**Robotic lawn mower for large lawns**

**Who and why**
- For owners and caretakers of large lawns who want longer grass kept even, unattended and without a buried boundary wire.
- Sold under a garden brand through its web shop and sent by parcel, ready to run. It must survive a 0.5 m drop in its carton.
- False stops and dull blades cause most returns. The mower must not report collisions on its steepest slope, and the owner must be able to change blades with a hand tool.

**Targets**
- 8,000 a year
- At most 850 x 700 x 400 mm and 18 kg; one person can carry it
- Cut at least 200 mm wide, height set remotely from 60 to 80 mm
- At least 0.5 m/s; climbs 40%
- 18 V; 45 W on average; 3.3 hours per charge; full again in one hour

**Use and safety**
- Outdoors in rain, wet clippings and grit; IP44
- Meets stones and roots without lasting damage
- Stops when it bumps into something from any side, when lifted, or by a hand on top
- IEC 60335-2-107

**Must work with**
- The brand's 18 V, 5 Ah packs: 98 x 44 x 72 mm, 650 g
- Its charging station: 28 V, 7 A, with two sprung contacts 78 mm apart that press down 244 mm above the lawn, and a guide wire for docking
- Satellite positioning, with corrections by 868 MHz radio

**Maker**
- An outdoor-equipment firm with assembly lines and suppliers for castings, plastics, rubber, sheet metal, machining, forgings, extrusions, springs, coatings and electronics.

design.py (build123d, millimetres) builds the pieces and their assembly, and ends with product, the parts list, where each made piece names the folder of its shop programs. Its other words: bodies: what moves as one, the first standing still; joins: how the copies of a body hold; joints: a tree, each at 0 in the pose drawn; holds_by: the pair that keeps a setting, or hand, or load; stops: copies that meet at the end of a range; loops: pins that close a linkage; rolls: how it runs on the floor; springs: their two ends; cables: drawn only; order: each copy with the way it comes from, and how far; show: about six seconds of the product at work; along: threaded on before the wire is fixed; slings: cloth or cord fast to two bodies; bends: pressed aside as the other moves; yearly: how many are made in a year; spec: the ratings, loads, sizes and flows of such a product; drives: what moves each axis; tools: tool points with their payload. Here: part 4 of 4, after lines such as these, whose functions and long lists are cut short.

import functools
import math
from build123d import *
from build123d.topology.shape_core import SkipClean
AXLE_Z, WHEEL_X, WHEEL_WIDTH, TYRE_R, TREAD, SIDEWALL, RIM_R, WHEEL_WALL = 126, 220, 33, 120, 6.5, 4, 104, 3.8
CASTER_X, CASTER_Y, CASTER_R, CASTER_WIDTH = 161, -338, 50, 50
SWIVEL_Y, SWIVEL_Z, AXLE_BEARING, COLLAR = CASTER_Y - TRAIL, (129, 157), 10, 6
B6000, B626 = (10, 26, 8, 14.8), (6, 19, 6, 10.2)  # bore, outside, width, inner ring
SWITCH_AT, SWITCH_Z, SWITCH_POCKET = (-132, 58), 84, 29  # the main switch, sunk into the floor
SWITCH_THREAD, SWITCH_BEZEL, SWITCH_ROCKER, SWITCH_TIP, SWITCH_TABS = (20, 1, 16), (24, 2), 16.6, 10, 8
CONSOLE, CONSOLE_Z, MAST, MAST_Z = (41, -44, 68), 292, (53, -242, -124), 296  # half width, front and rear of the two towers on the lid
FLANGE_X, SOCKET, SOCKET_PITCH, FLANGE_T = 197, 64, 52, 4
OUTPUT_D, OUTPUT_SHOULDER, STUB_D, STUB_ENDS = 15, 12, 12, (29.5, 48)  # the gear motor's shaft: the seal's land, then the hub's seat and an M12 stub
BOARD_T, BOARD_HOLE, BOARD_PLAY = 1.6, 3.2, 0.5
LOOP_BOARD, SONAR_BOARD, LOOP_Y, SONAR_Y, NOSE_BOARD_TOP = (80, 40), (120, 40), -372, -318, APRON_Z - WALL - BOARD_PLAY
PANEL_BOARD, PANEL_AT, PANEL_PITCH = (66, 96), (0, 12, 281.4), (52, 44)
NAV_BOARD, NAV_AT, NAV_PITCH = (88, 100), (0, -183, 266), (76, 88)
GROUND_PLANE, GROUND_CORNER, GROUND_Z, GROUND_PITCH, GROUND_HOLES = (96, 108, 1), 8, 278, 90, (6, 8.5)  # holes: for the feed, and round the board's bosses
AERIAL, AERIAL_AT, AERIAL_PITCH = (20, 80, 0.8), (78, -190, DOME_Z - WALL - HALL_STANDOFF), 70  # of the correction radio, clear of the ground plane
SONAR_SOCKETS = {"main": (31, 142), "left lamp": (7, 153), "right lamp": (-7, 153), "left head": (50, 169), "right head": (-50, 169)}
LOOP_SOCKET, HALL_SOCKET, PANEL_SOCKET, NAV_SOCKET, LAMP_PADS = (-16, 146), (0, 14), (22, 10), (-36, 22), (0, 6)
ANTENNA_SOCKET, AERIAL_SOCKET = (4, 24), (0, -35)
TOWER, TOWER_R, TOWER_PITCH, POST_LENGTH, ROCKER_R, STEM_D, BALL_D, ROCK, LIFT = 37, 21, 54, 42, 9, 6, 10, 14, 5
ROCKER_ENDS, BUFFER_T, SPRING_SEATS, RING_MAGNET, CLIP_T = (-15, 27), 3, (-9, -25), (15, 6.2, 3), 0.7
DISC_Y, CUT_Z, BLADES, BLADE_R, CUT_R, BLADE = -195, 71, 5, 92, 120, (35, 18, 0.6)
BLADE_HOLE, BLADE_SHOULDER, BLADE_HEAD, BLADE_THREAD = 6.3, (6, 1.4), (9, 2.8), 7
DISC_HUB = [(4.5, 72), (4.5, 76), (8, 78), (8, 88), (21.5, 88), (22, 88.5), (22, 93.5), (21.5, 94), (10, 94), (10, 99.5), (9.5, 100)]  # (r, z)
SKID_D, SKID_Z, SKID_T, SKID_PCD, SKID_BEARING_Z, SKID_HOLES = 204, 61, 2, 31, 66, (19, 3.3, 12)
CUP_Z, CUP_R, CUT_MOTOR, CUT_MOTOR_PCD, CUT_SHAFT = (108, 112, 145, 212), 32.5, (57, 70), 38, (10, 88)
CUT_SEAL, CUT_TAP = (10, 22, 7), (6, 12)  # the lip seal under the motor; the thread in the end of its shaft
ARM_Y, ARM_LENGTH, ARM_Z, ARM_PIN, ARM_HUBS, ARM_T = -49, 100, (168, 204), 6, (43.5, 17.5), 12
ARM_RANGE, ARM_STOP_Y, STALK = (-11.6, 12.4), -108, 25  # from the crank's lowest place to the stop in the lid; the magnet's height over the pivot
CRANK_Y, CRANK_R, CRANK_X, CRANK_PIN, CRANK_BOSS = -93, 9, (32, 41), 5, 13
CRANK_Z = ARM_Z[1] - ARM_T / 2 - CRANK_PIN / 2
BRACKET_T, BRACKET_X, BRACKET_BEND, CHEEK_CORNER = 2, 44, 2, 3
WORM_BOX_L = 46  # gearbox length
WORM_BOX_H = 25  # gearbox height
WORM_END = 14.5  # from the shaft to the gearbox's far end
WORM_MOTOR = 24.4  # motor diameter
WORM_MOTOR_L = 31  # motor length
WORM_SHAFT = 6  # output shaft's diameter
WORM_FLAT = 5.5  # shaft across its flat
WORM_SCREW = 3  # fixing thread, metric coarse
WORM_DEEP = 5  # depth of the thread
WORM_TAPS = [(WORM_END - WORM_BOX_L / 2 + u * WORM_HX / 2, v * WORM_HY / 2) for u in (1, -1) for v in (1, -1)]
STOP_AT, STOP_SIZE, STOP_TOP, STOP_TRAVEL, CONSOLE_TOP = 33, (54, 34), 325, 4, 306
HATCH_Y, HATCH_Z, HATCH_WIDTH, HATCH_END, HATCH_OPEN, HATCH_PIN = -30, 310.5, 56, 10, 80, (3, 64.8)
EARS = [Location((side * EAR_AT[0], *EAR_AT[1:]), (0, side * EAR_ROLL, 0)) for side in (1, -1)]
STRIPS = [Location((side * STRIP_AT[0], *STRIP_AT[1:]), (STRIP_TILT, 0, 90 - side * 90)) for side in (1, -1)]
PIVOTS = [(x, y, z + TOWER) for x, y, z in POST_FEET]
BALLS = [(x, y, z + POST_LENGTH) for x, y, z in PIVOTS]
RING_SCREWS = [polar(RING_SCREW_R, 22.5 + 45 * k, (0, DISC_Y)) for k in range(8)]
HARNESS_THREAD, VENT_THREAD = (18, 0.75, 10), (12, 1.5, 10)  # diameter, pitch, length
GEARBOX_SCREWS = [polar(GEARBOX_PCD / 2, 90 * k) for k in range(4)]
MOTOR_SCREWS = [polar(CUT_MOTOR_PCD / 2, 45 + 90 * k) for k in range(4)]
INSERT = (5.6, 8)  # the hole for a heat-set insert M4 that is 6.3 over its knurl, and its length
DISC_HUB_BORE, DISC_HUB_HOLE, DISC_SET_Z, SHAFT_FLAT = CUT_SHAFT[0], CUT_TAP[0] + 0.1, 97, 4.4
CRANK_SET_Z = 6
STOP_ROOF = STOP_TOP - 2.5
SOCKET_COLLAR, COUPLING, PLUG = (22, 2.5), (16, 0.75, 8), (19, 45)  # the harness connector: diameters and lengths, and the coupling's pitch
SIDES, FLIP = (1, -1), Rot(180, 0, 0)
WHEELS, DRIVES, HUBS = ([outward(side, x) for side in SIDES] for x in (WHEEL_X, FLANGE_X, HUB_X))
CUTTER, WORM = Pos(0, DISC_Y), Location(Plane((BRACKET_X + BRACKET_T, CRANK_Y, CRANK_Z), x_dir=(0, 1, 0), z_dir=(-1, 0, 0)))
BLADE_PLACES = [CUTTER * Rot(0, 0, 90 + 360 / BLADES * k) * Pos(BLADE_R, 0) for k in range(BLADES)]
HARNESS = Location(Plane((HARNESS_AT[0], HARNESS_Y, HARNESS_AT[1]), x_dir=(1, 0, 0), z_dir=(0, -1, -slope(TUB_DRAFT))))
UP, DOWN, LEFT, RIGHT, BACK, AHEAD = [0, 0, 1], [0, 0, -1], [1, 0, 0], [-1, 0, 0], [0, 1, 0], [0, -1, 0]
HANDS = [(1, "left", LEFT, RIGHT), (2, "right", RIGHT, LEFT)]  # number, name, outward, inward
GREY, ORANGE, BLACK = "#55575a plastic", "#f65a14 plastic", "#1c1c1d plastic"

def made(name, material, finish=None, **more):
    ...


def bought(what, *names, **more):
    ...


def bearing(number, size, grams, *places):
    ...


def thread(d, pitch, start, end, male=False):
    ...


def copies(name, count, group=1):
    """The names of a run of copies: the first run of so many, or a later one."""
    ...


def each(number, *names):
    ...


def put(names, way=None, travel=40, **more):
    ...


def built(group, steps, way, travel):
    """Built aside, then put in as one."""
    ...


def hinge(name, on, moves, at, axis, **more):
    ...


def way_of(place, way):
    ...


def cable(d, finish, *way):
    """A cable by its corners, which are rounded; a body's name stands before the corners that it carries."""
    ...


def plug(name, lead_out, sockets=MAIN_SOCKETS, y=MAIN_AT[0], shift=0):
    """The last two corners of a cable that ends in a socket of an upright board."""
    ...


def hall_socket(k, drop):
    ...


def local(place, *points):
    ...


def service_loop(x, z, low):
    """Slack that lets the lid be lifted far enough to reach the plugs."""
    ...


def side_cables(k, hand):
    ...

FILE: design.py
def drive_steps(n, hand, out, inward):
    return [
        *built(f"{hand} drive", [
            put(f"Motor flange-{n}"), put(f"Shaft seal-{n}", out, 20), put(each(n, "Wheel gearbox", "Wheel motor", "Gearbox output"), inward, 60), put(copies("Gearbox screw", 4, n), out, 25),
            put(f"Wheel key-{n}", way_of(DRIVES[n - 1], (1, 0, 0)), 10), put(f"Flange gasket-{n}", inward, 115)], out, 125),
        put(copies("Flange screw", 4, n), out, 30)]


def caster_steps(n, hand, out, inward):
    low, high = 2 * n - 1, 2 * n
    swivel, axle = ([f"{kind} bearing outer", f"{kind} bearing inner"] for kind in ("Swivel", "Caster"))
    wheel = [put(f"Caster half-{low}"), put(f"Caster half-{high}", out), put(each(low, *axle), inward, 20), put(f"Bearing spacer-{n + 2}", out, 45), put(each(high, *axle), out, 20)]
    leg = [put(f"{hand.title()} caster rod-1"), put(f"Rod collar-{n}", UP, 50), put(f"Collar pin-{n}", out, 16), put(f"Rod collar-{n + 2}", out, 55), put(f"Collar pin-{n + 2}", BACK, 16),
           *built(f"{hand} caster wheel", wheel, out, 60),
           put(f"Rod washer-{n + 2}", out, 15), put(f"Rod screw-{n + 2}", out, 20), put(f"Caster cap-{n}", out, 15)]
    return [put(each(low, *swivel), DOWN, 20), put(f"Bearing spacer-{n}", UP, 40), put(each(high, *swivel), UP, 20), *built(f"{hand} caster", leg, DOWN, 60),
            put(f"Rod washer-{n}", UP, 15), put(f"Rod screw-{n}", UP, 20)]


def post_steps(n):
    middle = [put(f"Middle clip-{n}", RIGHT, 12)] if n <= 2 else []
    return [
        *built(f"post {n}", [
            put(f"Post stem-{n}"), put(f"Top clip-{n}", RIGHT, 12), put(f"Post buffer-{n}", DOWN, 70), *built(f"rocker {n}", [put(f"Post rocker-{n}"), put(f"Centring ring-{n}", UP, 30)], DOWN, 70),
            *middle, put(f"Post tower-{n}", DOWN, 50),
            put(f"Post spring-{n}", DOWN), put(f"Spring cup-{n}", DOWN, 25), put(f"Post magnet-{n}", DOWN, 15), put(f"Foot clip-{n}", path=[[-8.5, 0, 0], [0, 0, -15]])], UP, 40),
        put(copies("Tower screw", 2, n), UP, 25)]


def wheel_steps(n, hand, out, inward):
    return [put(f"Wheel hub-{n}", out), *built(f"{hand} wheel", [put(f"Wheel-{n}"), put(f"Tyre-{n}", out), put(f"Wheel disc-{n}", inward, 15)], out, 40),
            put(f"Wheel washer-{n}", out, 30), put(f"Wheel nut-{n}", out, 30), put(f"Hub cap-{n}", out, 20)]


CUTTER_STEPS = [
    *built("cutting unit", [
        put("Motor housing-1"), put("Cutter seal-1", DOWN, 12), put("Motor O-ring-1", UP, 115), put(["Cutting motor-1", "Cutting rotor-1"], UP, 130), put(copies("Motor screw", 4), DOWN, 20),
        put("Disc hub-1", DOWN, 25), put("Disc set screw-1", LEFT, 20), *built("bellows", [put("Bellows-1"), put("Bellows clamp-1", UP, 15)], DOWN, 80)], UP, 110),
    put("Clamp ring-1", path=[[0, 0, 12], [0, 9, 0], [0, 0, 80]]), put(copies("Ring screw", len(RING_SCREWS)), UP, 25),
    put("Lift bracket-1", UP, 100), put(copies("Bracket screw", 4), UP, 25), put("Lift arm-1", UP, 70),
    put(each(1, "Height gearbox", "Height motor", "Height motor tags", "Height shaft"), LEFT, 25), put(copies("Height motor screw", 4), RIGHT, 9), put("Height crank-1", RIGHT, 15), put("Crank set screw-1", BACK, 10),
    *built("upper arm", [put("Lift arm-2"), put("Height magnet-1", UP, 10)], UP, 40),
    put(copies("Long pivot pin", 2), LEFT, 98), put(copies("Short pivot pin", 2), RIGHT, 55), put(copies("Pivot clip", 4), UP, 12)]
LID_STEPS = [
    put("Upper chassis-1"), put("Vent plug-1", UP, 15), put("Vent nut-1", DOWN, 15),
    put("Buzzer vent-1", UP, 10), put("Keypad-1", UP, 20), put("Stop spring-1", UP, 30),
    *built("console", [put("Console-1"), *built("stop button", [put("Stop button-1"), put("Stop magnet-1", DOWN, 10)], DOWN, 40), put("Hatch-1", UP, 20), put("Hatch pin-1", LEFT, 75), put("Hatch clip-1", UP, 10)], UP, 45),
    put(copies("Console screw", 4), DOWN, 20), put("Panel board-1", DOWN, 120), put(copies("Panel board screw", 4), DOWN, 20),
    *built("antenna", [put("Ground plane-1"), put("Patch antenna-1", UP, 15)], DOWN, 135), put(copies("Ground plane screw", 2), DOWN, 20),
    put("Navigation board-1", DOWN, 125), put(copies("Navigation board screw", 4), DOWN, 20), put("Radio aerial-1", DOWN, 80), put(copies("Aerial screw", 2), DOWN, 20),
    put(copies("Hall board", 5), DOWN, 90), put(copies("Hall board screw", 10), DOWN, 20), *[step for n in (1, 2, 3, 4) for step in post_steps(n)]]
DISC_STEPS = [
    *built("blade disc", [put("Blade disc-1"), put(copies("Blade insert", BLADES), DOWN, 15), put(copies("Blade", BLADES), DOWN, 15), put(copies("Blade screw", BLADES), DOWN, 15)], DOWN, 30),
    put(copies("Disc screw", 3), DOWN, 25), *built("skid bearing", [put("Skid carrier-1"), put(["Skid bearing outer-1", "Skid bearing inner-1"], DOWN, 15)], DOWN, 20),
    put("Centre screw-1", DOWN, 40), put("Skid plate-1", DOWN, 15), put("Skid cap-1", DOWN, 15), put(copies("Skid screw", 3), DOWN, 15)]
HOOD_STEPS = [put("Hood-1"), *[step for n, place in enumerate(EARS, 1) for step in built(
    f"ultrasonic head {n}", [put(f"Sonar sleeve-{n}"), put(f"Ultrasonic head-{n}", way_of(place, (0, -1, 0)), 15)], DOWN, 40)]]
SHELL_STEPS = [
    put("Body shell-1"), put(copies("Post grommet", 4), DOWN, 30),
    *[step for n in (1, 2) for step in built(f"lamp {n}", [put(f"Lamp housing-{n}"), put(f"Lamp board-{n}", UP, 25), put(f"Lamp grommet-{n}", UP, 10), put(f"Lamp lens-{n}", UP, 20)], UP, 50)], put(copies("Lamp screw", 4), DOWN, 15),
    put(copies("Charging strip", 2), way_of(STRIPS[0], UP), 30), put(copies("Strip holder", 2), way_of(STRIPS[0], UP), 20), put(copies("Strip screw", 4), way_of(STRIPS[0], DOWN), 15),
    *built("hood", HOOD_STEPS, UP, 90), put("Top cover-1", UP, 70), put(copies("Cover screw", 12), DOWN, 25), put(copies("Lead coupler", 4), DOWN, 15),
    put("Bumper-1", DOWN, 100), put(copies("Bumper screw", 6), DOWN, 20), put("Rear cover-1", DOWN, 200), put(copies("Rear cover screw", 4), DOWN, 25)]

WHEEL_DRIVE = "brushless planetary wheel gear motor 42 mm, 18 V, 60:1, 50 rpm, 5 N m, with Hall sensors; keyed shaft 12 mm with M12 end, on two ball bearings for 400 N"
CUTTING_MOTOR = "brushless motor 57 mm, 18 V, 2300 rpm, 0.25 N m, with Hall sensors; shaft 10 mm, tapped M6"
MAIN_SWITCH = "round rocker switch M20 x 1, 2 poles, on-off, 16 A 24 V DC, with gasket, IP67"
HEIGHT_MOTOR = "worm gear motor 12 V 3 rpm, 1.5 N m, 46 x 32, shaft 6 mm"
POST_BODIES = ["post 1", "post 2", "stem 3", "stem 4"]  # what carries each ball; the front stems slide up when the shell is lifted
WORM_TAGS = WORM_END - WORM_BOX_L - WORM_MOTOR_L - 6

product = {
    "name": "Robotic lawn mower (EPOS)",
    "yearly": 8000,
    "pieces": {
        **made("Body shell", "ASA", GREY), **made("Hood", "ASA", ORANGE), **made("Top cover", "ASA", "#6c6e72 plastic"), **made("Bumper", "TPU", BLACK), **made("Rear cover", "ASA", GREY),
        **made("Lamp housing", "PC", BLACK), **made("Lamp lens", "PC", "#ffc23c plastic"), **made("Sonar sleeve", "rubber EPDM", "black rubber"), **made("Post grommet", "rubber EPDM", "black rubber"),
        **made("Charging strip", "brass C260", "copper"), **made("Strip holder", "ASA", GREY),
        **made("Lower chassis", "PP-GF30", BLACK), **made("Upper chassis", "PP-GF30", "#3a3b3d plastic"), **made("Battery holder", "ABS", BLACK), **made("Ground plane", "galvanised steel DX51D", "zinc steel"),
        **made("Wheel", "PP", "#c9cacc plastic"), **made("Tyre", "TPE", "#2b2c2e plastic"), **made("Wheel disc", "PP", BLACK), **made("Hub cap", "PP", GREY),
        **made("Wheel hub", "stainless steel 303", "stainless steel"),
        **made("Motor flange", "PA6-GF30", BLACK), **made("Flange gasket", "rubber EPDM", "black rubber"),
        **made("Left caster rod", "stainless steel 304"), **made("Right caster rod", "stainless steel 304"), **made("Rod collar", "stainless steel 303"), **made("Caster half", "PA6-GF30", BLACK), **made("Caster cap", "TPE", BLACK),
        **made("Motor housing", "PA6-GF30", BLACK), **made("Disc hub", "aluminium 6061-T6", "aluminium", threads=[thread(3, 0.5, (DISC_HUB[-2][0], 0, DISC_SET_Z), (DISC_HUB_BORE / 2, 0, DISC_SET_Z))]), **made("Blade disc", "PA6-GF30", BLACK), **made("Blade", "stainless steel 420"),
        **made("Blade screw", "bolt steel 23MnB4", "zinc steel", threads=[thread(4, 0.7, (0, 0, -BLADE_THREAD), (0, 0, -0.7), True)]),
        **made("Skid carrier", "PA6-GF30", BLACK), **made("Skid plate", "aluminium 5052-H32", "aluminium"), **made("Skid cap", "PA6-GF30", BLACK),
        **made("Bellows", "rubber EPDM", "black rubber"), **made("Clamp ring", "PA6-GF30", BLACK), **made("Lift bracket", "galvanised steel DX51D", "zinc steel"), **made("Lift arm", "PA6-GF30", BLACK),
        **made("Height crank", "zinc", "zinc alloy", threads=[thread(3, 0.5, (CRANK_BOSS / 2, 0, CRANK_SET_Z), (WORM_FLAT - WORM_SHAFT / 2, 0, CRANK_SET_Z))]),
        **made("Post tower", "PA6-GF30", BLACK), **made("Post rocker", "acetal (POM)", "white plastic"), **made("Centring ring", "rubber EPDM", "black rubber"),
        **made("Post stem", "stainless steel 304"), **made("Spring cup", "acetal (POM)", "white plastic"), **made("Post spring", "stainless steel 304"),
        **made("Console", "ASA", BLACK), **made("Stop button", "ASA", "#d81e14 plastic"), **made("Stop spring", "stainless steel 304"), **made("Keypad", "silicone", "grey rubber", flexible=True), **made("Hatch", "ASA", GREY),
        **{name: piece for board in ("Main", "Loop", "Sonar", "Hall", "Panel", "Navigation", "Lamp") for name, piece in made(f"{board} board", "FR4").items()},
        **bought("TAPPING 4.2x16", "Chassis screw", "Cover screw", "Rear cover screw", "Flange screw"),
        **bought("TAPPING 4.2x13", "Bumper screw", "Ring screw", "Bracket screw", "Tower screw", "Holder screw"),
        **bought("TAPPING 2.9x9.5", "Lamp screw", "Strip screw", "Hall board screw", "Panel board screw", "Navigation board screw", "Ground plane screw", "Aerial screw"),
        **bought("TAPPING 2.9x13", "Skid screw", "Console screw"),
        # The metric screws and the blade screws carry a locking patch, and the gearbox screws an O-ring under the head
        **bought("ISO4762 M3x10", "Gearbox screw"), **bought("ISO4026 M3x5", "Disc set screw", "Crank set screw"), **bought("ISO7380 M5x12", "Rod screw"), **bought("ISO7089 M12", "Wheel washer"), **bought("ISO7040 M12", "Wheel nut"),
        **bought("parallel key DIN6885 A 4 x 4 x 16, steel C45", "Wheel key", material="steel C45", finish="bright steel", grams=1.9),
        **bought("slotted spring pin ISO 8752 3 x 12, heavy duty, stainless", "Collar pin", material="stainless spring steel 301", grams=0.4, flexible=True),
        **bought("ISO7380 M4x10", "Motor screw"), **bought("ISO10642 M4x10", "Disc screw"), **bought("ISO7380 M6x30", "Centre screw"), **bought("ISO7380 M3x6", "Height motor screw"),
        **bought("knurled heat-set insert M4 x 8 for a 5.6 mm hole", "Blade insert", material="brass", finish="brass", grams=0.9, threads=[thread(4, 0.7, (0, 0, 0), (0, 0, -INSERT[1]))]),
        **bought("DIN6799 5", "Pivot clip"), **bought("DIN6799 5", "Top clip", "Middle clip", "Foot clip", material="stainless spring steel 301", finish="stainless steel"), **bought("DIN6799 2.3", "Hatch clip"),
        **bearing("6000-2RS", B6000, 19, "Swivel", "Caster"), **bearing("626-2RS", B626, 8.4, "Skid"),
        **bought("MAGNET 6x3", "Height magnet", "Stop magnet"),
        **bought("ring magnet 15 x 6.2 x 3, magnetised along, neodymium", "Post magnet", material="neodymium", finish="nickel", grams=3.3),
        **bought("rubber washer 6.2 x 11 x 3", "Post buffer", material="rubber EPDM", finish="black rubber", grams=0.3),
        **bought("large washer ISO 7093, 5.3 x 15 x 1.2, stainless", "Rod washer", material="stainless steel 304", grams=1.5),
        **bought("bearing spacer 10.2 x 13 x 20, aluminium", "Bearing spacer", material="aluminium", grams=2.8),
        **bought("clevis pin 6 x 95 with E-clip groove", "Long pivot pin", material="stainless steel 303", grams=22),
        **bought("clevis pin 6 x 47 with E-clip groove", "Short pivot pin", material="stainless steel 303", grams=12),
        **bought("clevis pin 3 x 67 with E-clip groove", "Hatch pin", material="stainless steel 303", grams=4),
        **bought("rotary shaft seal 15 x 26 x 7, type A, nbr", "Shaft seal", material="rubber NBR", finish="black rubber", grams=4),
        **bought("rotary shaft seal 10 x 22 x 7, type A, nbr", "Cutter seal", material="rubber NBR", finish="black rubber", grams=4),
        **bought("sponge rubber sealing cord 3 mm, EPDM", "Sealing cord", material="foam", finish="black rubber", grams=7),
        **bought("ORING 48x2", "Motor O-ring"), **bought("ORING 10x2", "Drain O-ring"),
        **bought("low-profile stepless band clamp for boots, 68 mm, band 7 x 0.6, stainless", "Bellows clamp", material="stainless steel 304", grams=8),
        **bought("self-adhesive foam pad 20 x 30 x 3, EPDM sponge", "Battery pad", material="foam", finish="black rubber", grams=0.3),
        **bought("push-in acoustic vent with membrane and barb for a 5 mm hole, IP67", "Buzzer vent", material="TPE", finish=BLACK, grams=0.1),
        **bought("slot grommet for a 5 mm notch in a 2 mm wall, cable 2.2 mm", "Lamp grommet", material="rubber EPDM", finish="black rubber", grams=0.2),
        **bought("circular panel socket M16, 14 poles, 3 A each, IP67, with gasket", "Harness socket", material="zinc alloy", finish="nickel", grams=14,
                 threads=[thread(*HARNESS_THREAD[:2], (0, 0, -HARNESS_THREAD[2]), (0, 0, 0), True), thread(*COUPLING[:2], (0, 0, SOCKET_COLLAR[1] + COUPLING[2]), (0, 0, SOCKET_COLLAR[1]), True)]),
        **bought("lock nut M18 x 0.75 for panel sockets", "Socket nut", material="brass", finish="nickel", grams=4, threads=[thread(*HARNESS_THREAD[:2], (0, 0, 0), (0, 0, 3))]),
        **bought("circular plug M16, 14 poles, 3 A each, IP67, moulded onto its leads", "Harness plug", material="TPU", finish=BLACK, grams=22, threads=[thread(*COUPLING[:2], (0, 0, 0.5), (0, 0, COUPLING[2]))]),
        **bought("sealed in-line plug and socket, 2 poles, keyed and latched, IP67, with a peg for a 5 mm hole", "Lead coupler", material="PA6", finish=BLACK, grams=3),
        **bought(MAIN_SWITCH, "Main switch", material="PA6", finish=BLACK, grams=9, threads=[thread(*SWITCH_THREAD[:2], (0, 0, -SWITCH_THREAD[2]), (0, 0, 0), True)]),
        **bought(MAIN_SWITCH, "Main switch rocker", material="PC", finish=BLACK, grams=1.6),
        **bought("lock nut M20 x 1 for panel switches", "Switch nut", material="PA6", finish=BLACK, grams=0.8, threads=[thread(*SWITCH_THREAD[:2], (0, 0, 0), (0, 0, 4))]),
        **bought("vent plug M12 x 1.5 with membrane and gasket, IP67", "Vent plug", material="PA6", finish=BLACK, grams=1.5, threads=[thread(*VENT_THREAD[:2], (0, 0, -VENT_THREAD[2]), (0, 0, 0), True)]),
        **bought("lock nut M12 x 1.5 for cable glands", "Vent nut", material="PA6", finish=BLACK, grams=0.5, threads=[thread(*VENT_THREAD[:2], (0, 0, 0), (0, 0, 5))]),
        **bought("ultrasonic transducer 40 kHz, 14 mm, sealed", "Ultrasonic head", material="aluminium", finish=BLACK, grams=4),
        **bought("active GNSS L1/L2 stacked ceramic patch antenna 40 mm, amplifier 28 dB, 3.3 V 15 mA, with U.FL lead", "Patch antenna", material="ceramic", finish="#d9c9a8 plastic", grams=55),
        **bought("printed dipole aerial 868 MHz, 80 x 20, with U.FL lead", "Radio aerial", material="FR4", finish=BLACK, grams=3),
        **bought("lithium-ion battery pack 18 V 5 Ah with protection and thermistor", "Battery pack", material="PVC", finish="#2858a8 plastic", grams=650),
        **bought(WHEEL_DRIVE, "Wheel gearbox", material="steel", finish="steel", grams=330, threads=[thread(3, 0.5, (*p, 0), (*p, -7)) for p in GEARBOX_SCREWS]),
        **bought(WHEEL_DRIVE, "Wheel motor", material="steel", finish="black paint", grams=380),
        **bought(WHEEL_DRIVE, "Gearbox output", material="stainless steel 420", grams=98, threads=[thread(STUB_D, 1.75, (0, 0, STUB_ENDS[1]), (0, 0, STUB_ENDS[0]), True)]),
        **bought(CUTTING_MOTOR, "Cutting motor", material="steel", finish="aluminium", grams=560, threads=[thread(4, 0.7, (*p, CUP_Z[1]), (*p, CUP_Z[1] + 8)) for p in MOTOR_SCREWS]),
        **bought(CUTTING_MOTOR, "Cutting rotor", material="steel", grams=205, threads=[thread(CUT_TAP[0], 1, (0, 0, CUT_SHAFT[1]), (0, 0, CUT_SHAFT[1] + CUT_TAP[1]))]),
        **bought(HEIGHT_MOTOR, "Height gearbox", material="zinc alloy", finish="zinc alloy", grams=95, threads=[thread(WORM_SCREW, 0.5, (*p, 0), (*p, -WORM_DEEP)) for p in WORM_TAPS]),
        **bought(HEIGHT_MOTOR, "Height motor", material="nickel steel", finish="nickel", grams=52), **bought(HEIGHT_MOTOR, "Height motor tags", material="brass", finish="brass", grams=0.22),
        **bought(HEIGHT_MOTOR, "Height shaft", material="steel", finish="steel", grams=8.6),
    },
    "bodies": {
        "chassis": ["Lower chassis-1"],
        "shell": [*each(1, "Body shell", "Hood", "Top cover", "Bumper", "Rear cover"), *copies("Cover screw", 12), *copies("Bumper screw", 6),
                  *[copy for name in ("Rear cover screw", "Lamp screw", "Strip screw", "Post grommet", "Lead coupler") for copy in copies(name, 4)],
                  *[copy for n in (1, 2) for copy in each(n, "Lamp housing", "Lamp lens", "Lamp board", "Lamp grommet", "Sonar sleeve", "Ultrasonic head", "Charging strip", "Strip holder")]],
        **{f"{hand} wheel": each(n, "Wheel", "Tyre", "Wheel disc", "Hub cap", "Wheel washer", "Wheel nut", "Wheel hub", "Wheel key", "Gearbox output") for n, hand, *_ in HANDS},
        **{f"{hand} caster rod": [f"{hand.title()} caster rod-1", *[copy for k in (n, n + 2) for copy in each(k, "Rod collar", "Collar pin", "Bearing spacer", "Rod washer", "Rod screw")], *copies("Swivel bearing inner", 2, n), *copies("Caster bearing inner", 2, n)] for n, hand, *_ in HANDS},
        **{f"{hand} caster": [*copies("Caster half", 2, n), f"Caster cap-{n}", *copies("Caster bearing outer", 2, n)] for n, hand, *_ in HANDS},
        "crank": ["Height crank-1", "Crank set screw-1", "Height shaft-1"], "lower arm": ["Lift arm-1"], "upper arm": ["Lift arm-2", "Height magnet-1"],
        "cutter": [*each(1, "Motor housing", "Cutting motor", "Motor O-ring", "Cutter seal", "Bellows", "Bellows clamp"), *copies("Motor screw", 4), *copies("Short pivot pin", 2), *copies("Pivot clip", 2, 2)],
        "disc": [*each(1, "Blade disc", "Disc hub", "Disc set screw", "Cutting rotor", "Skid bearing inner", "Centre screw"), *copies("Disc screw", 3), *copies("Blade insert", BLADES), *copies("Blade screw", BLADES)],
        **{f"blade {n}": [f"Blade-{n}"] for n in range(1, BLADES + 1)},
        "skid": [*each(1, "Skid plate", "Skid carrier", "Skid cap", "Skid bearing outer"), *copies("Skid screw", 3)],
        **{f"post {n}": each(n, "Post rocker", "Post buffer", "Post stem", "Spring cup", "Post magnet", "Top clip", "Middle clip", "Foot clip") for n in (1, 2)},
        **{f"post {n}": each(n, "Post rocker") for n in (3, 4)},
        **{f"stem {n}": each(n, "Post stem", "Post buffer", "Spring cup", "Post magnet", "Top clip", "Foot clip") for n in (3, 4)},
        "stop button": ["Stop button-1", "Stop magnet-1"], "hatch": ["Hatch-1"], "switch rocker": ["Main switch rocker-1"],
    },
    "joins": [
        *[[f"{a}-{n}", f"{b}-{n}", how] for n in (1, 2) for a, b, how in (
            ("Lamp lens", "Lamp housing", "glue"), ("Lamp grommet", "Lamp housing", "press"), ("Ultrasonic head", "Sonar sleeve", "press"), ("Tyre", "Wheel", "overmould"), ("Wheel disc", "Wheel", "weld"), ("Hub cap", "Wheel", "snap"),
            ("Shaft seal", "Motor flange", "press"))],
        *[[f"Sonar sleeve-{n}", "Hood-1", "glue"] for n in (1, 2)], *[[copy, "Body shell-1", "snap"] for copy in copies("Post grommet", 4) + copies("Lead coupler", 4)],
        *[[f"Collar pin-{k}", f"{hand.title()} caster rod-1", "press"] for n, hand, *_ in HANDS for k in (n, n + 2)],
        *[[*each(n, *pair), "press"] for n in (1, 2, 3, 4) for pair in (("Spring cup", "Post stem"), ("Centring ring", "Post tower"))],
        *[[f"Swivel bearing outer-{k}", "Lower chassis-1", "press"] for k in (1, 2, 3, 4)], *[[f"Caster bearing outer-{k}", f"Caster half-{k}", "press"] for k in (1, 2, 3, 4)],
        *[join for n in (1, 2) for join in ([*copies("Caster half", 2, n), "weld"], [f"Caster cap-{n}", f"Caster half-{2 * n}", "press"])],
        ["Cutter seal-1", "Motor housing-1", "press"], ["Skid bearing outer-1", "Skid carrier-1", "press"],
        ["Bellows clamp-1", "Bellows-1", "clamp"], ["Bellows-1", "Motor housing-1", "clamp"],
        *[[copy, "Blade disc-1", "press"] for copy in copies("Blade insert", BLADES)],  # knurled, and melted in hot
        ["Height magnet-1", "Lift arm-2", "glue"], ["Stop magnet-1", "Stop button-1", "glue"],
        ["Patch antenna-1", "Ground plane-1", "glue"], ["Buzzer vent-1", "Upper chassis-1", "press"], *[[copy, "Battery holder-1", "glue"] for copy in copies("Battery pad", 4)],
    ],
    "joints": [
        *[joint for s, (n, hand, *_) in zip(SIDES, HANDS) for joint in (
            hinge(f"{hand} wheel", "chassis", f"{hand} wheel", (s * FLANGE_X, 0, AXLE_Z), LEFT),
            hinge(f"{hand} swivel", "chassis", f"{hand} caster rod", (s * CASTER_X, SWIVEL_Y, SWIVEL_Z[0]), UP),
            hinge(f"{hand} caster", f"{hand} caster rod", f"{hand} caster", (s * CASTER_X, CASTER_Y, CASTER_R), LEFT))],
        hinge("cutting height", "chassis", "crank", (BRACKET_X, CRANK_Y, CRANK_Z), RIGHT),
        *[hinge(arm, "chassis", arm, (0, ARM_Y, z), RIGHT, range=list(ARM_RANGE)) for arm, z in zip(("lower arm", "upper arm"), ARM_Z)],
        hinge("cutter link", "upper arm", "cutter", (0, ARM_Y - ARM_LENGTH, ARM_Z[1]), LEFT, range=list(ARM_RANGE)),
        hinge("blade disc", "cutter", "disc", (0, DISC_Y, CUP_Z[1]), UP),
        *[hinge(f"blade {n}", "disc", f"blade {n}", (place * Pos(0, 0, CUT_Z)).position, UP) for n, place in enumerate(BLADE_PLACES, 1)],
        hinge("skid plate", "disc", "skid", (0, DISC_Y, SKID_BEARING_Z), UP),
        # a bump rocks the posts, and their centring rings set them upright again; the front stems sink by what their buffers give
        *[{"name": f"rock {n}", "type": "ball", "on": "chassis", "moves": f"post {n}", "at": list(pivot), "axis": UP, "range": [-ROCK, ROCK], "holds_by": "load"} for n, pivot in enumerate(PIVOTS, 1)],
        *[{"name": f"lift {n}", "type": "slide", "on": f"post {n}", "moves": f"stem {n}", "at": list(PIVOTS[n - 1]), "axis": UP, "range": [-1, LIFT]} for n in (3, 4)],
        {"name": "shell float", "type": "ball", "on": "post 1", "moves": "shell", "at": list(BALLS[0]), "axis": UP, "range": [-ROCK, ROCK]},
        {"name": "stop", "type": "slide", "on": "chassis", "moves": "stop button", "at": [0, STOP_AT, CONSOLE_TOP], "axis": DOWN, "range": [0, STOP_TRAVEL]},
        hinge("hatch", "chassis", "hatch", (0, HATCH_Y, HATCH_Z), LEFT, range=[0, HATCH_OPEN], holds_by="hand"),
        hinge("main switch", "chassis", "switch rocker", (*SWITCH_AT, SWITCH_Z), RIGHT, range=[0, 2 * SWITCH_TIP], holds_by=each(1, "Main switch", "Main switch rocker")),
    ],
    "stops": [
        {"joint": "stop", "at": 0, "between": ["Stop button-1", "Console-1"]}, {"joint": "stop", "at": STOP_TRAVEL, "between": ["Stop button-1", "Upper chassis-1"]},
        *[{"joint": "hatch", "at": at, "between": ["Hatch-1", "Console-1"]} for at in (0, HATCH_OPEN)],
    ],
    "loops": [
        # the pin runs along the underside of the arm's rail, and the cutting unit's weight keeps it there
        {"between": ["upper arm", "crank"], "type": "slot", "at": [CRANK_X[0] - 4, CRANK_Y - CRANK_R, CRANK_Z], "axis": LEFT, "along": BACK},
        {"between": ["lower arm", "cutter"], "at": [0, ARM_Y - ARM_LENGTH, ARM_Z[0]], "axis": LEFT},
        *[{"between": [body, "shell"], "type": "ball", "at": list(ball), "axis": UP} for body, ball in zip(POST_BODIES[1:], BALLS[1:])],
    ],

    "springs": [
        *[{"copy": f"Post spring-{n}", "from": ["chassis", [x, y, z + SPRING_SEATS[0]]], "to": [body, [x, y, z + SPRING_SEATS[1]]]} for n, (body, (x, y, z)) in enumerate(zip(POST_BODIES, PIVOTS), 1)],
        {"copy": "Stop spring-1", "from": ["chassis", [0, STOP_AT, CONSOLE_Z]], "to": ["stop button", [0, STOP_AT, STOP_ROOF]]},
    ],
    "slings": [["Bellows-1", "chassis", "cutter"]],
    "bends": [each(n, "Post buffer", "Post rocker") for n in (3, 4)],
    "drives": [
        *[{"joint": f"{hand} wheel", "by": each(n, "Wheel motor", "Gearbox output"), "rated": 5, "peak": 10, "speed": 300} for n, hand, *_ in HANDS],
        {"joint": "cutting height", "by": ["Height motor-1", "Height shaft-1"], "rated": 1.5, "peak": 2.5, "speed": 18, "brake": True},
        {"joint": "blade disc", "by": ["Cutting motor-1", "Cutting rotor-1"], "rated": 0.25, "peak": 0.5, "speed": 13800},
    ],
    "tools": [{"on": "Blade disc-1", "at": [0, DISC_Y, CUT_Z], "payload_kg": 0}],
    "rolls": {"along": AHEAD, "wheels": [wheel for n, hand, *_ in HANDS for wheel in ([f"{hand} wheel", f"Tyre-{n}"], [f"{hand} caster", *copies("Caster half", 2, n)])]},
    # Rails:   18 V, 10 Ah from the two packs, each through a fuse of 10 A and a pole of the main switch; 3.3 V, 1 A for the controller, the sensors
    #          and the other boards, from the packs or, through a diode, from the station.
    # Charge:  28 V, 7 A from the station, through the charging strips, three poles of the harness connector each and a fuse, to a buck charger
    #          that needs no controller: it wakes and precharges flat packs, gives 7 A up to 20.7 V, and ends at 0.5 A, by its timer or by the thermistor.
    # Wheels:  three half-bridges with gate drivers each on the main board, 2.4 A rated and 4.8 A peak; one cable of three phases and five Hall wires.
    # Cutter:  three more, 4 A rated and 8 A peak, the same cable with a free bend. All three motors brake by shorting their phases on the low side.
    # Height:  an H-bridge on the main board, 0.5 A at two thirds' duty; its Hall board reads the angle of the magnet on the upper arm.
    # Posts:   a Hall board with a three-axis sensor under each, on four wires to the main board: sideways is a collision, upward a lift.
    # Stop:    the button's magnet, north pole down, over two Hall sensors of the panel board, each with a comparator: 6 mT released, 15 pressed,
    #          tripping at 9. Either line, or the controller's watchdog, clears a latch that holds every bridge on its low side until the start key is pressed.
    # Others:  panel, navigation, loop and sonar boards each on one cable to the main board; the sonar board feeds the two lamps (60 mA) and heads,
    #          and the navigation board the antenna's amplifier (3.3 V, 15 mA) along its coaxial lead.
    "cables": [
        *side_cables(0, "left"), *side_cables(1, "right"),
        cable(6, "black rubber", "cutter", (0, DISC_Y, CUP_Z[1] + CUT_MOTOR[1]), (0, DISC_Y, 203), (-76, DISC_Y, 203), "chassis", (-76, -70, 212), *plug("cutter", 60)),
        *[cable(1.6, finish, "chassis", *[(WORM * Pos(WORM_TAGS - back, side * WORM_MOTOR * 0.33, -WORM_BOX_H / 2)).position for back in (0, 9)], *plug("height", 220, shift=side * 1.2))
          for side, finish in zip(SIDES, ("red plastic", "black plastic"))],
        # the antenna's lead runs round the edge of its board, and both aerials plug in from below
        cable(1.2, "black plastic", "chassis", *local(Pos(*NAV_AT), (0, 0, GROUND_Z + GROUND_PLANE[2] - NAV_AT[2]), (0, 0, 7.5), (47, 16, 7.5), (47, 16, -8), (*ANTENNA_SOCKET, -8), (*ANTENNA_SOCKET, 0))),
        cable(1.2, "black plastic", "chassis", *local(Pos(*NAV_AT), (*AERIAL_SOCKET, 0), (*AERIAL_SOCKET, -27), (56, -20, -27)), *local(Pos(*AERIAL_AT), (-14, 0, -9), (0, 0, -9), (0, 0, -AERIAL[2]))),
        cable(2.4, "grey plastic", "chassis", *hall_socket(4, 55), *service_loop(0, 226, 180)[2:], plug("height sensor", 0)[1]),
        cable(4, "grey plastic", "chassis", *[(PANEL_SOCKET[0], PANEL_AT[1] + PANEL_SOCKET[1], z) for z in (PANEL_AT[2], 252)], *service_loop(PANEL_SOCKET[0], 252, 182), plug("panel", 0)[1]),
        cable(3, "grey plastic", "chassis", *[(NAV_SOCKET[0], NAV_AT[1] + NAV_SOCKET[1], z) for z in (NAV_AT[2], 226)], *service_loop(NAV_SOCKET[0], 226, 182), plug("navigation", 0)[1]),
        cable(3, "grey plastic", "chassis", *[(LOOP_SOCKET[0], y, LOOP_SOCKET[1]) for y in (LOOP_Y + BOARD_T / 2, -354)], (-100, -354, 146), (-100, -60, 146), *plug("loop", 60)),
        cable(3, "grey plastic", "chassis", *plug("main", 16, SONAR_SOCKETS, SONAR_Y)[::-1], (100, -334, 146), (100, -60, 146), *plug("sonar", 60)),
    ],
    "order": [
        put("Lower chassis-1"), *CUTTER_STEPS, *[step for hand in HANDS for step in drive_steps(*hand) + caster_steps(*hand)],
        put(each(1, "Main switch", "Main switch rocker"), DOWN, 45), put("Switch nut-1", UP, 30), put("Harness socket-1", way_of(HARNESS, UP), 15), put("Socket nut-1", way_of(HARNESS, DOWN), 15),
        put(copies("Battery pack", 2), UP, 100), *built("battery holder", [put("Battery holder-1"), put(copies("Battery pad", 4), DOWN, 15)], UP, 40), put(copies("Holder screw", 2), UP, 25),
        put(["Main board-1", "Loop board-1", "Sonar board-1"], UP, 90), put("Sealing cord-1", UP, 90), put(copies("Drain O-ring", 2), UP, 15),
        *built("lid", LID_STEPS, UP, 110), put(copies("Chassis screw", 16), UP, 25),
        *DISC_STEPS, *[step for hand in HANDS for step in wheel_steps(*hand)], *built("shell", SHELL_STEPS, UP, 280), put("Harness plug-1", way_of(HARNESS, UP), 15),
    ],
    "show": [
        {"light": True, "move": {"cutting height": -100, "blade disc": -720}, "seconds": 1},
        {"move": {"roll": 600, "blade disc": -3600}, "seconds": 2, "steady": True},
        {"move": {"rock 1.tilt": -10, "rock 3.tilt": -10, "blade disc": -3800}, "seconds": 0.3},
        {"move": {"rock 1.tilt": 0, "rock 3.tilt": 0, "roll": 400, "left swivel": 180, "right swivel": -180, "blade disc": -2400}, "seconds": 1.2},
        {"move": {"stop": STOP_TRAVEL, "cutting height": 100}, "seconds": 0.8},
        {"move": {"stop": 0, "hatch": 70}, "seconds": 0.7},
    ],
    "spec": {"size": [630, 749, 351], "grams": 15700, "volts": 18, "watts": 45, "ip": 44, "run_hours": 3.3},
}
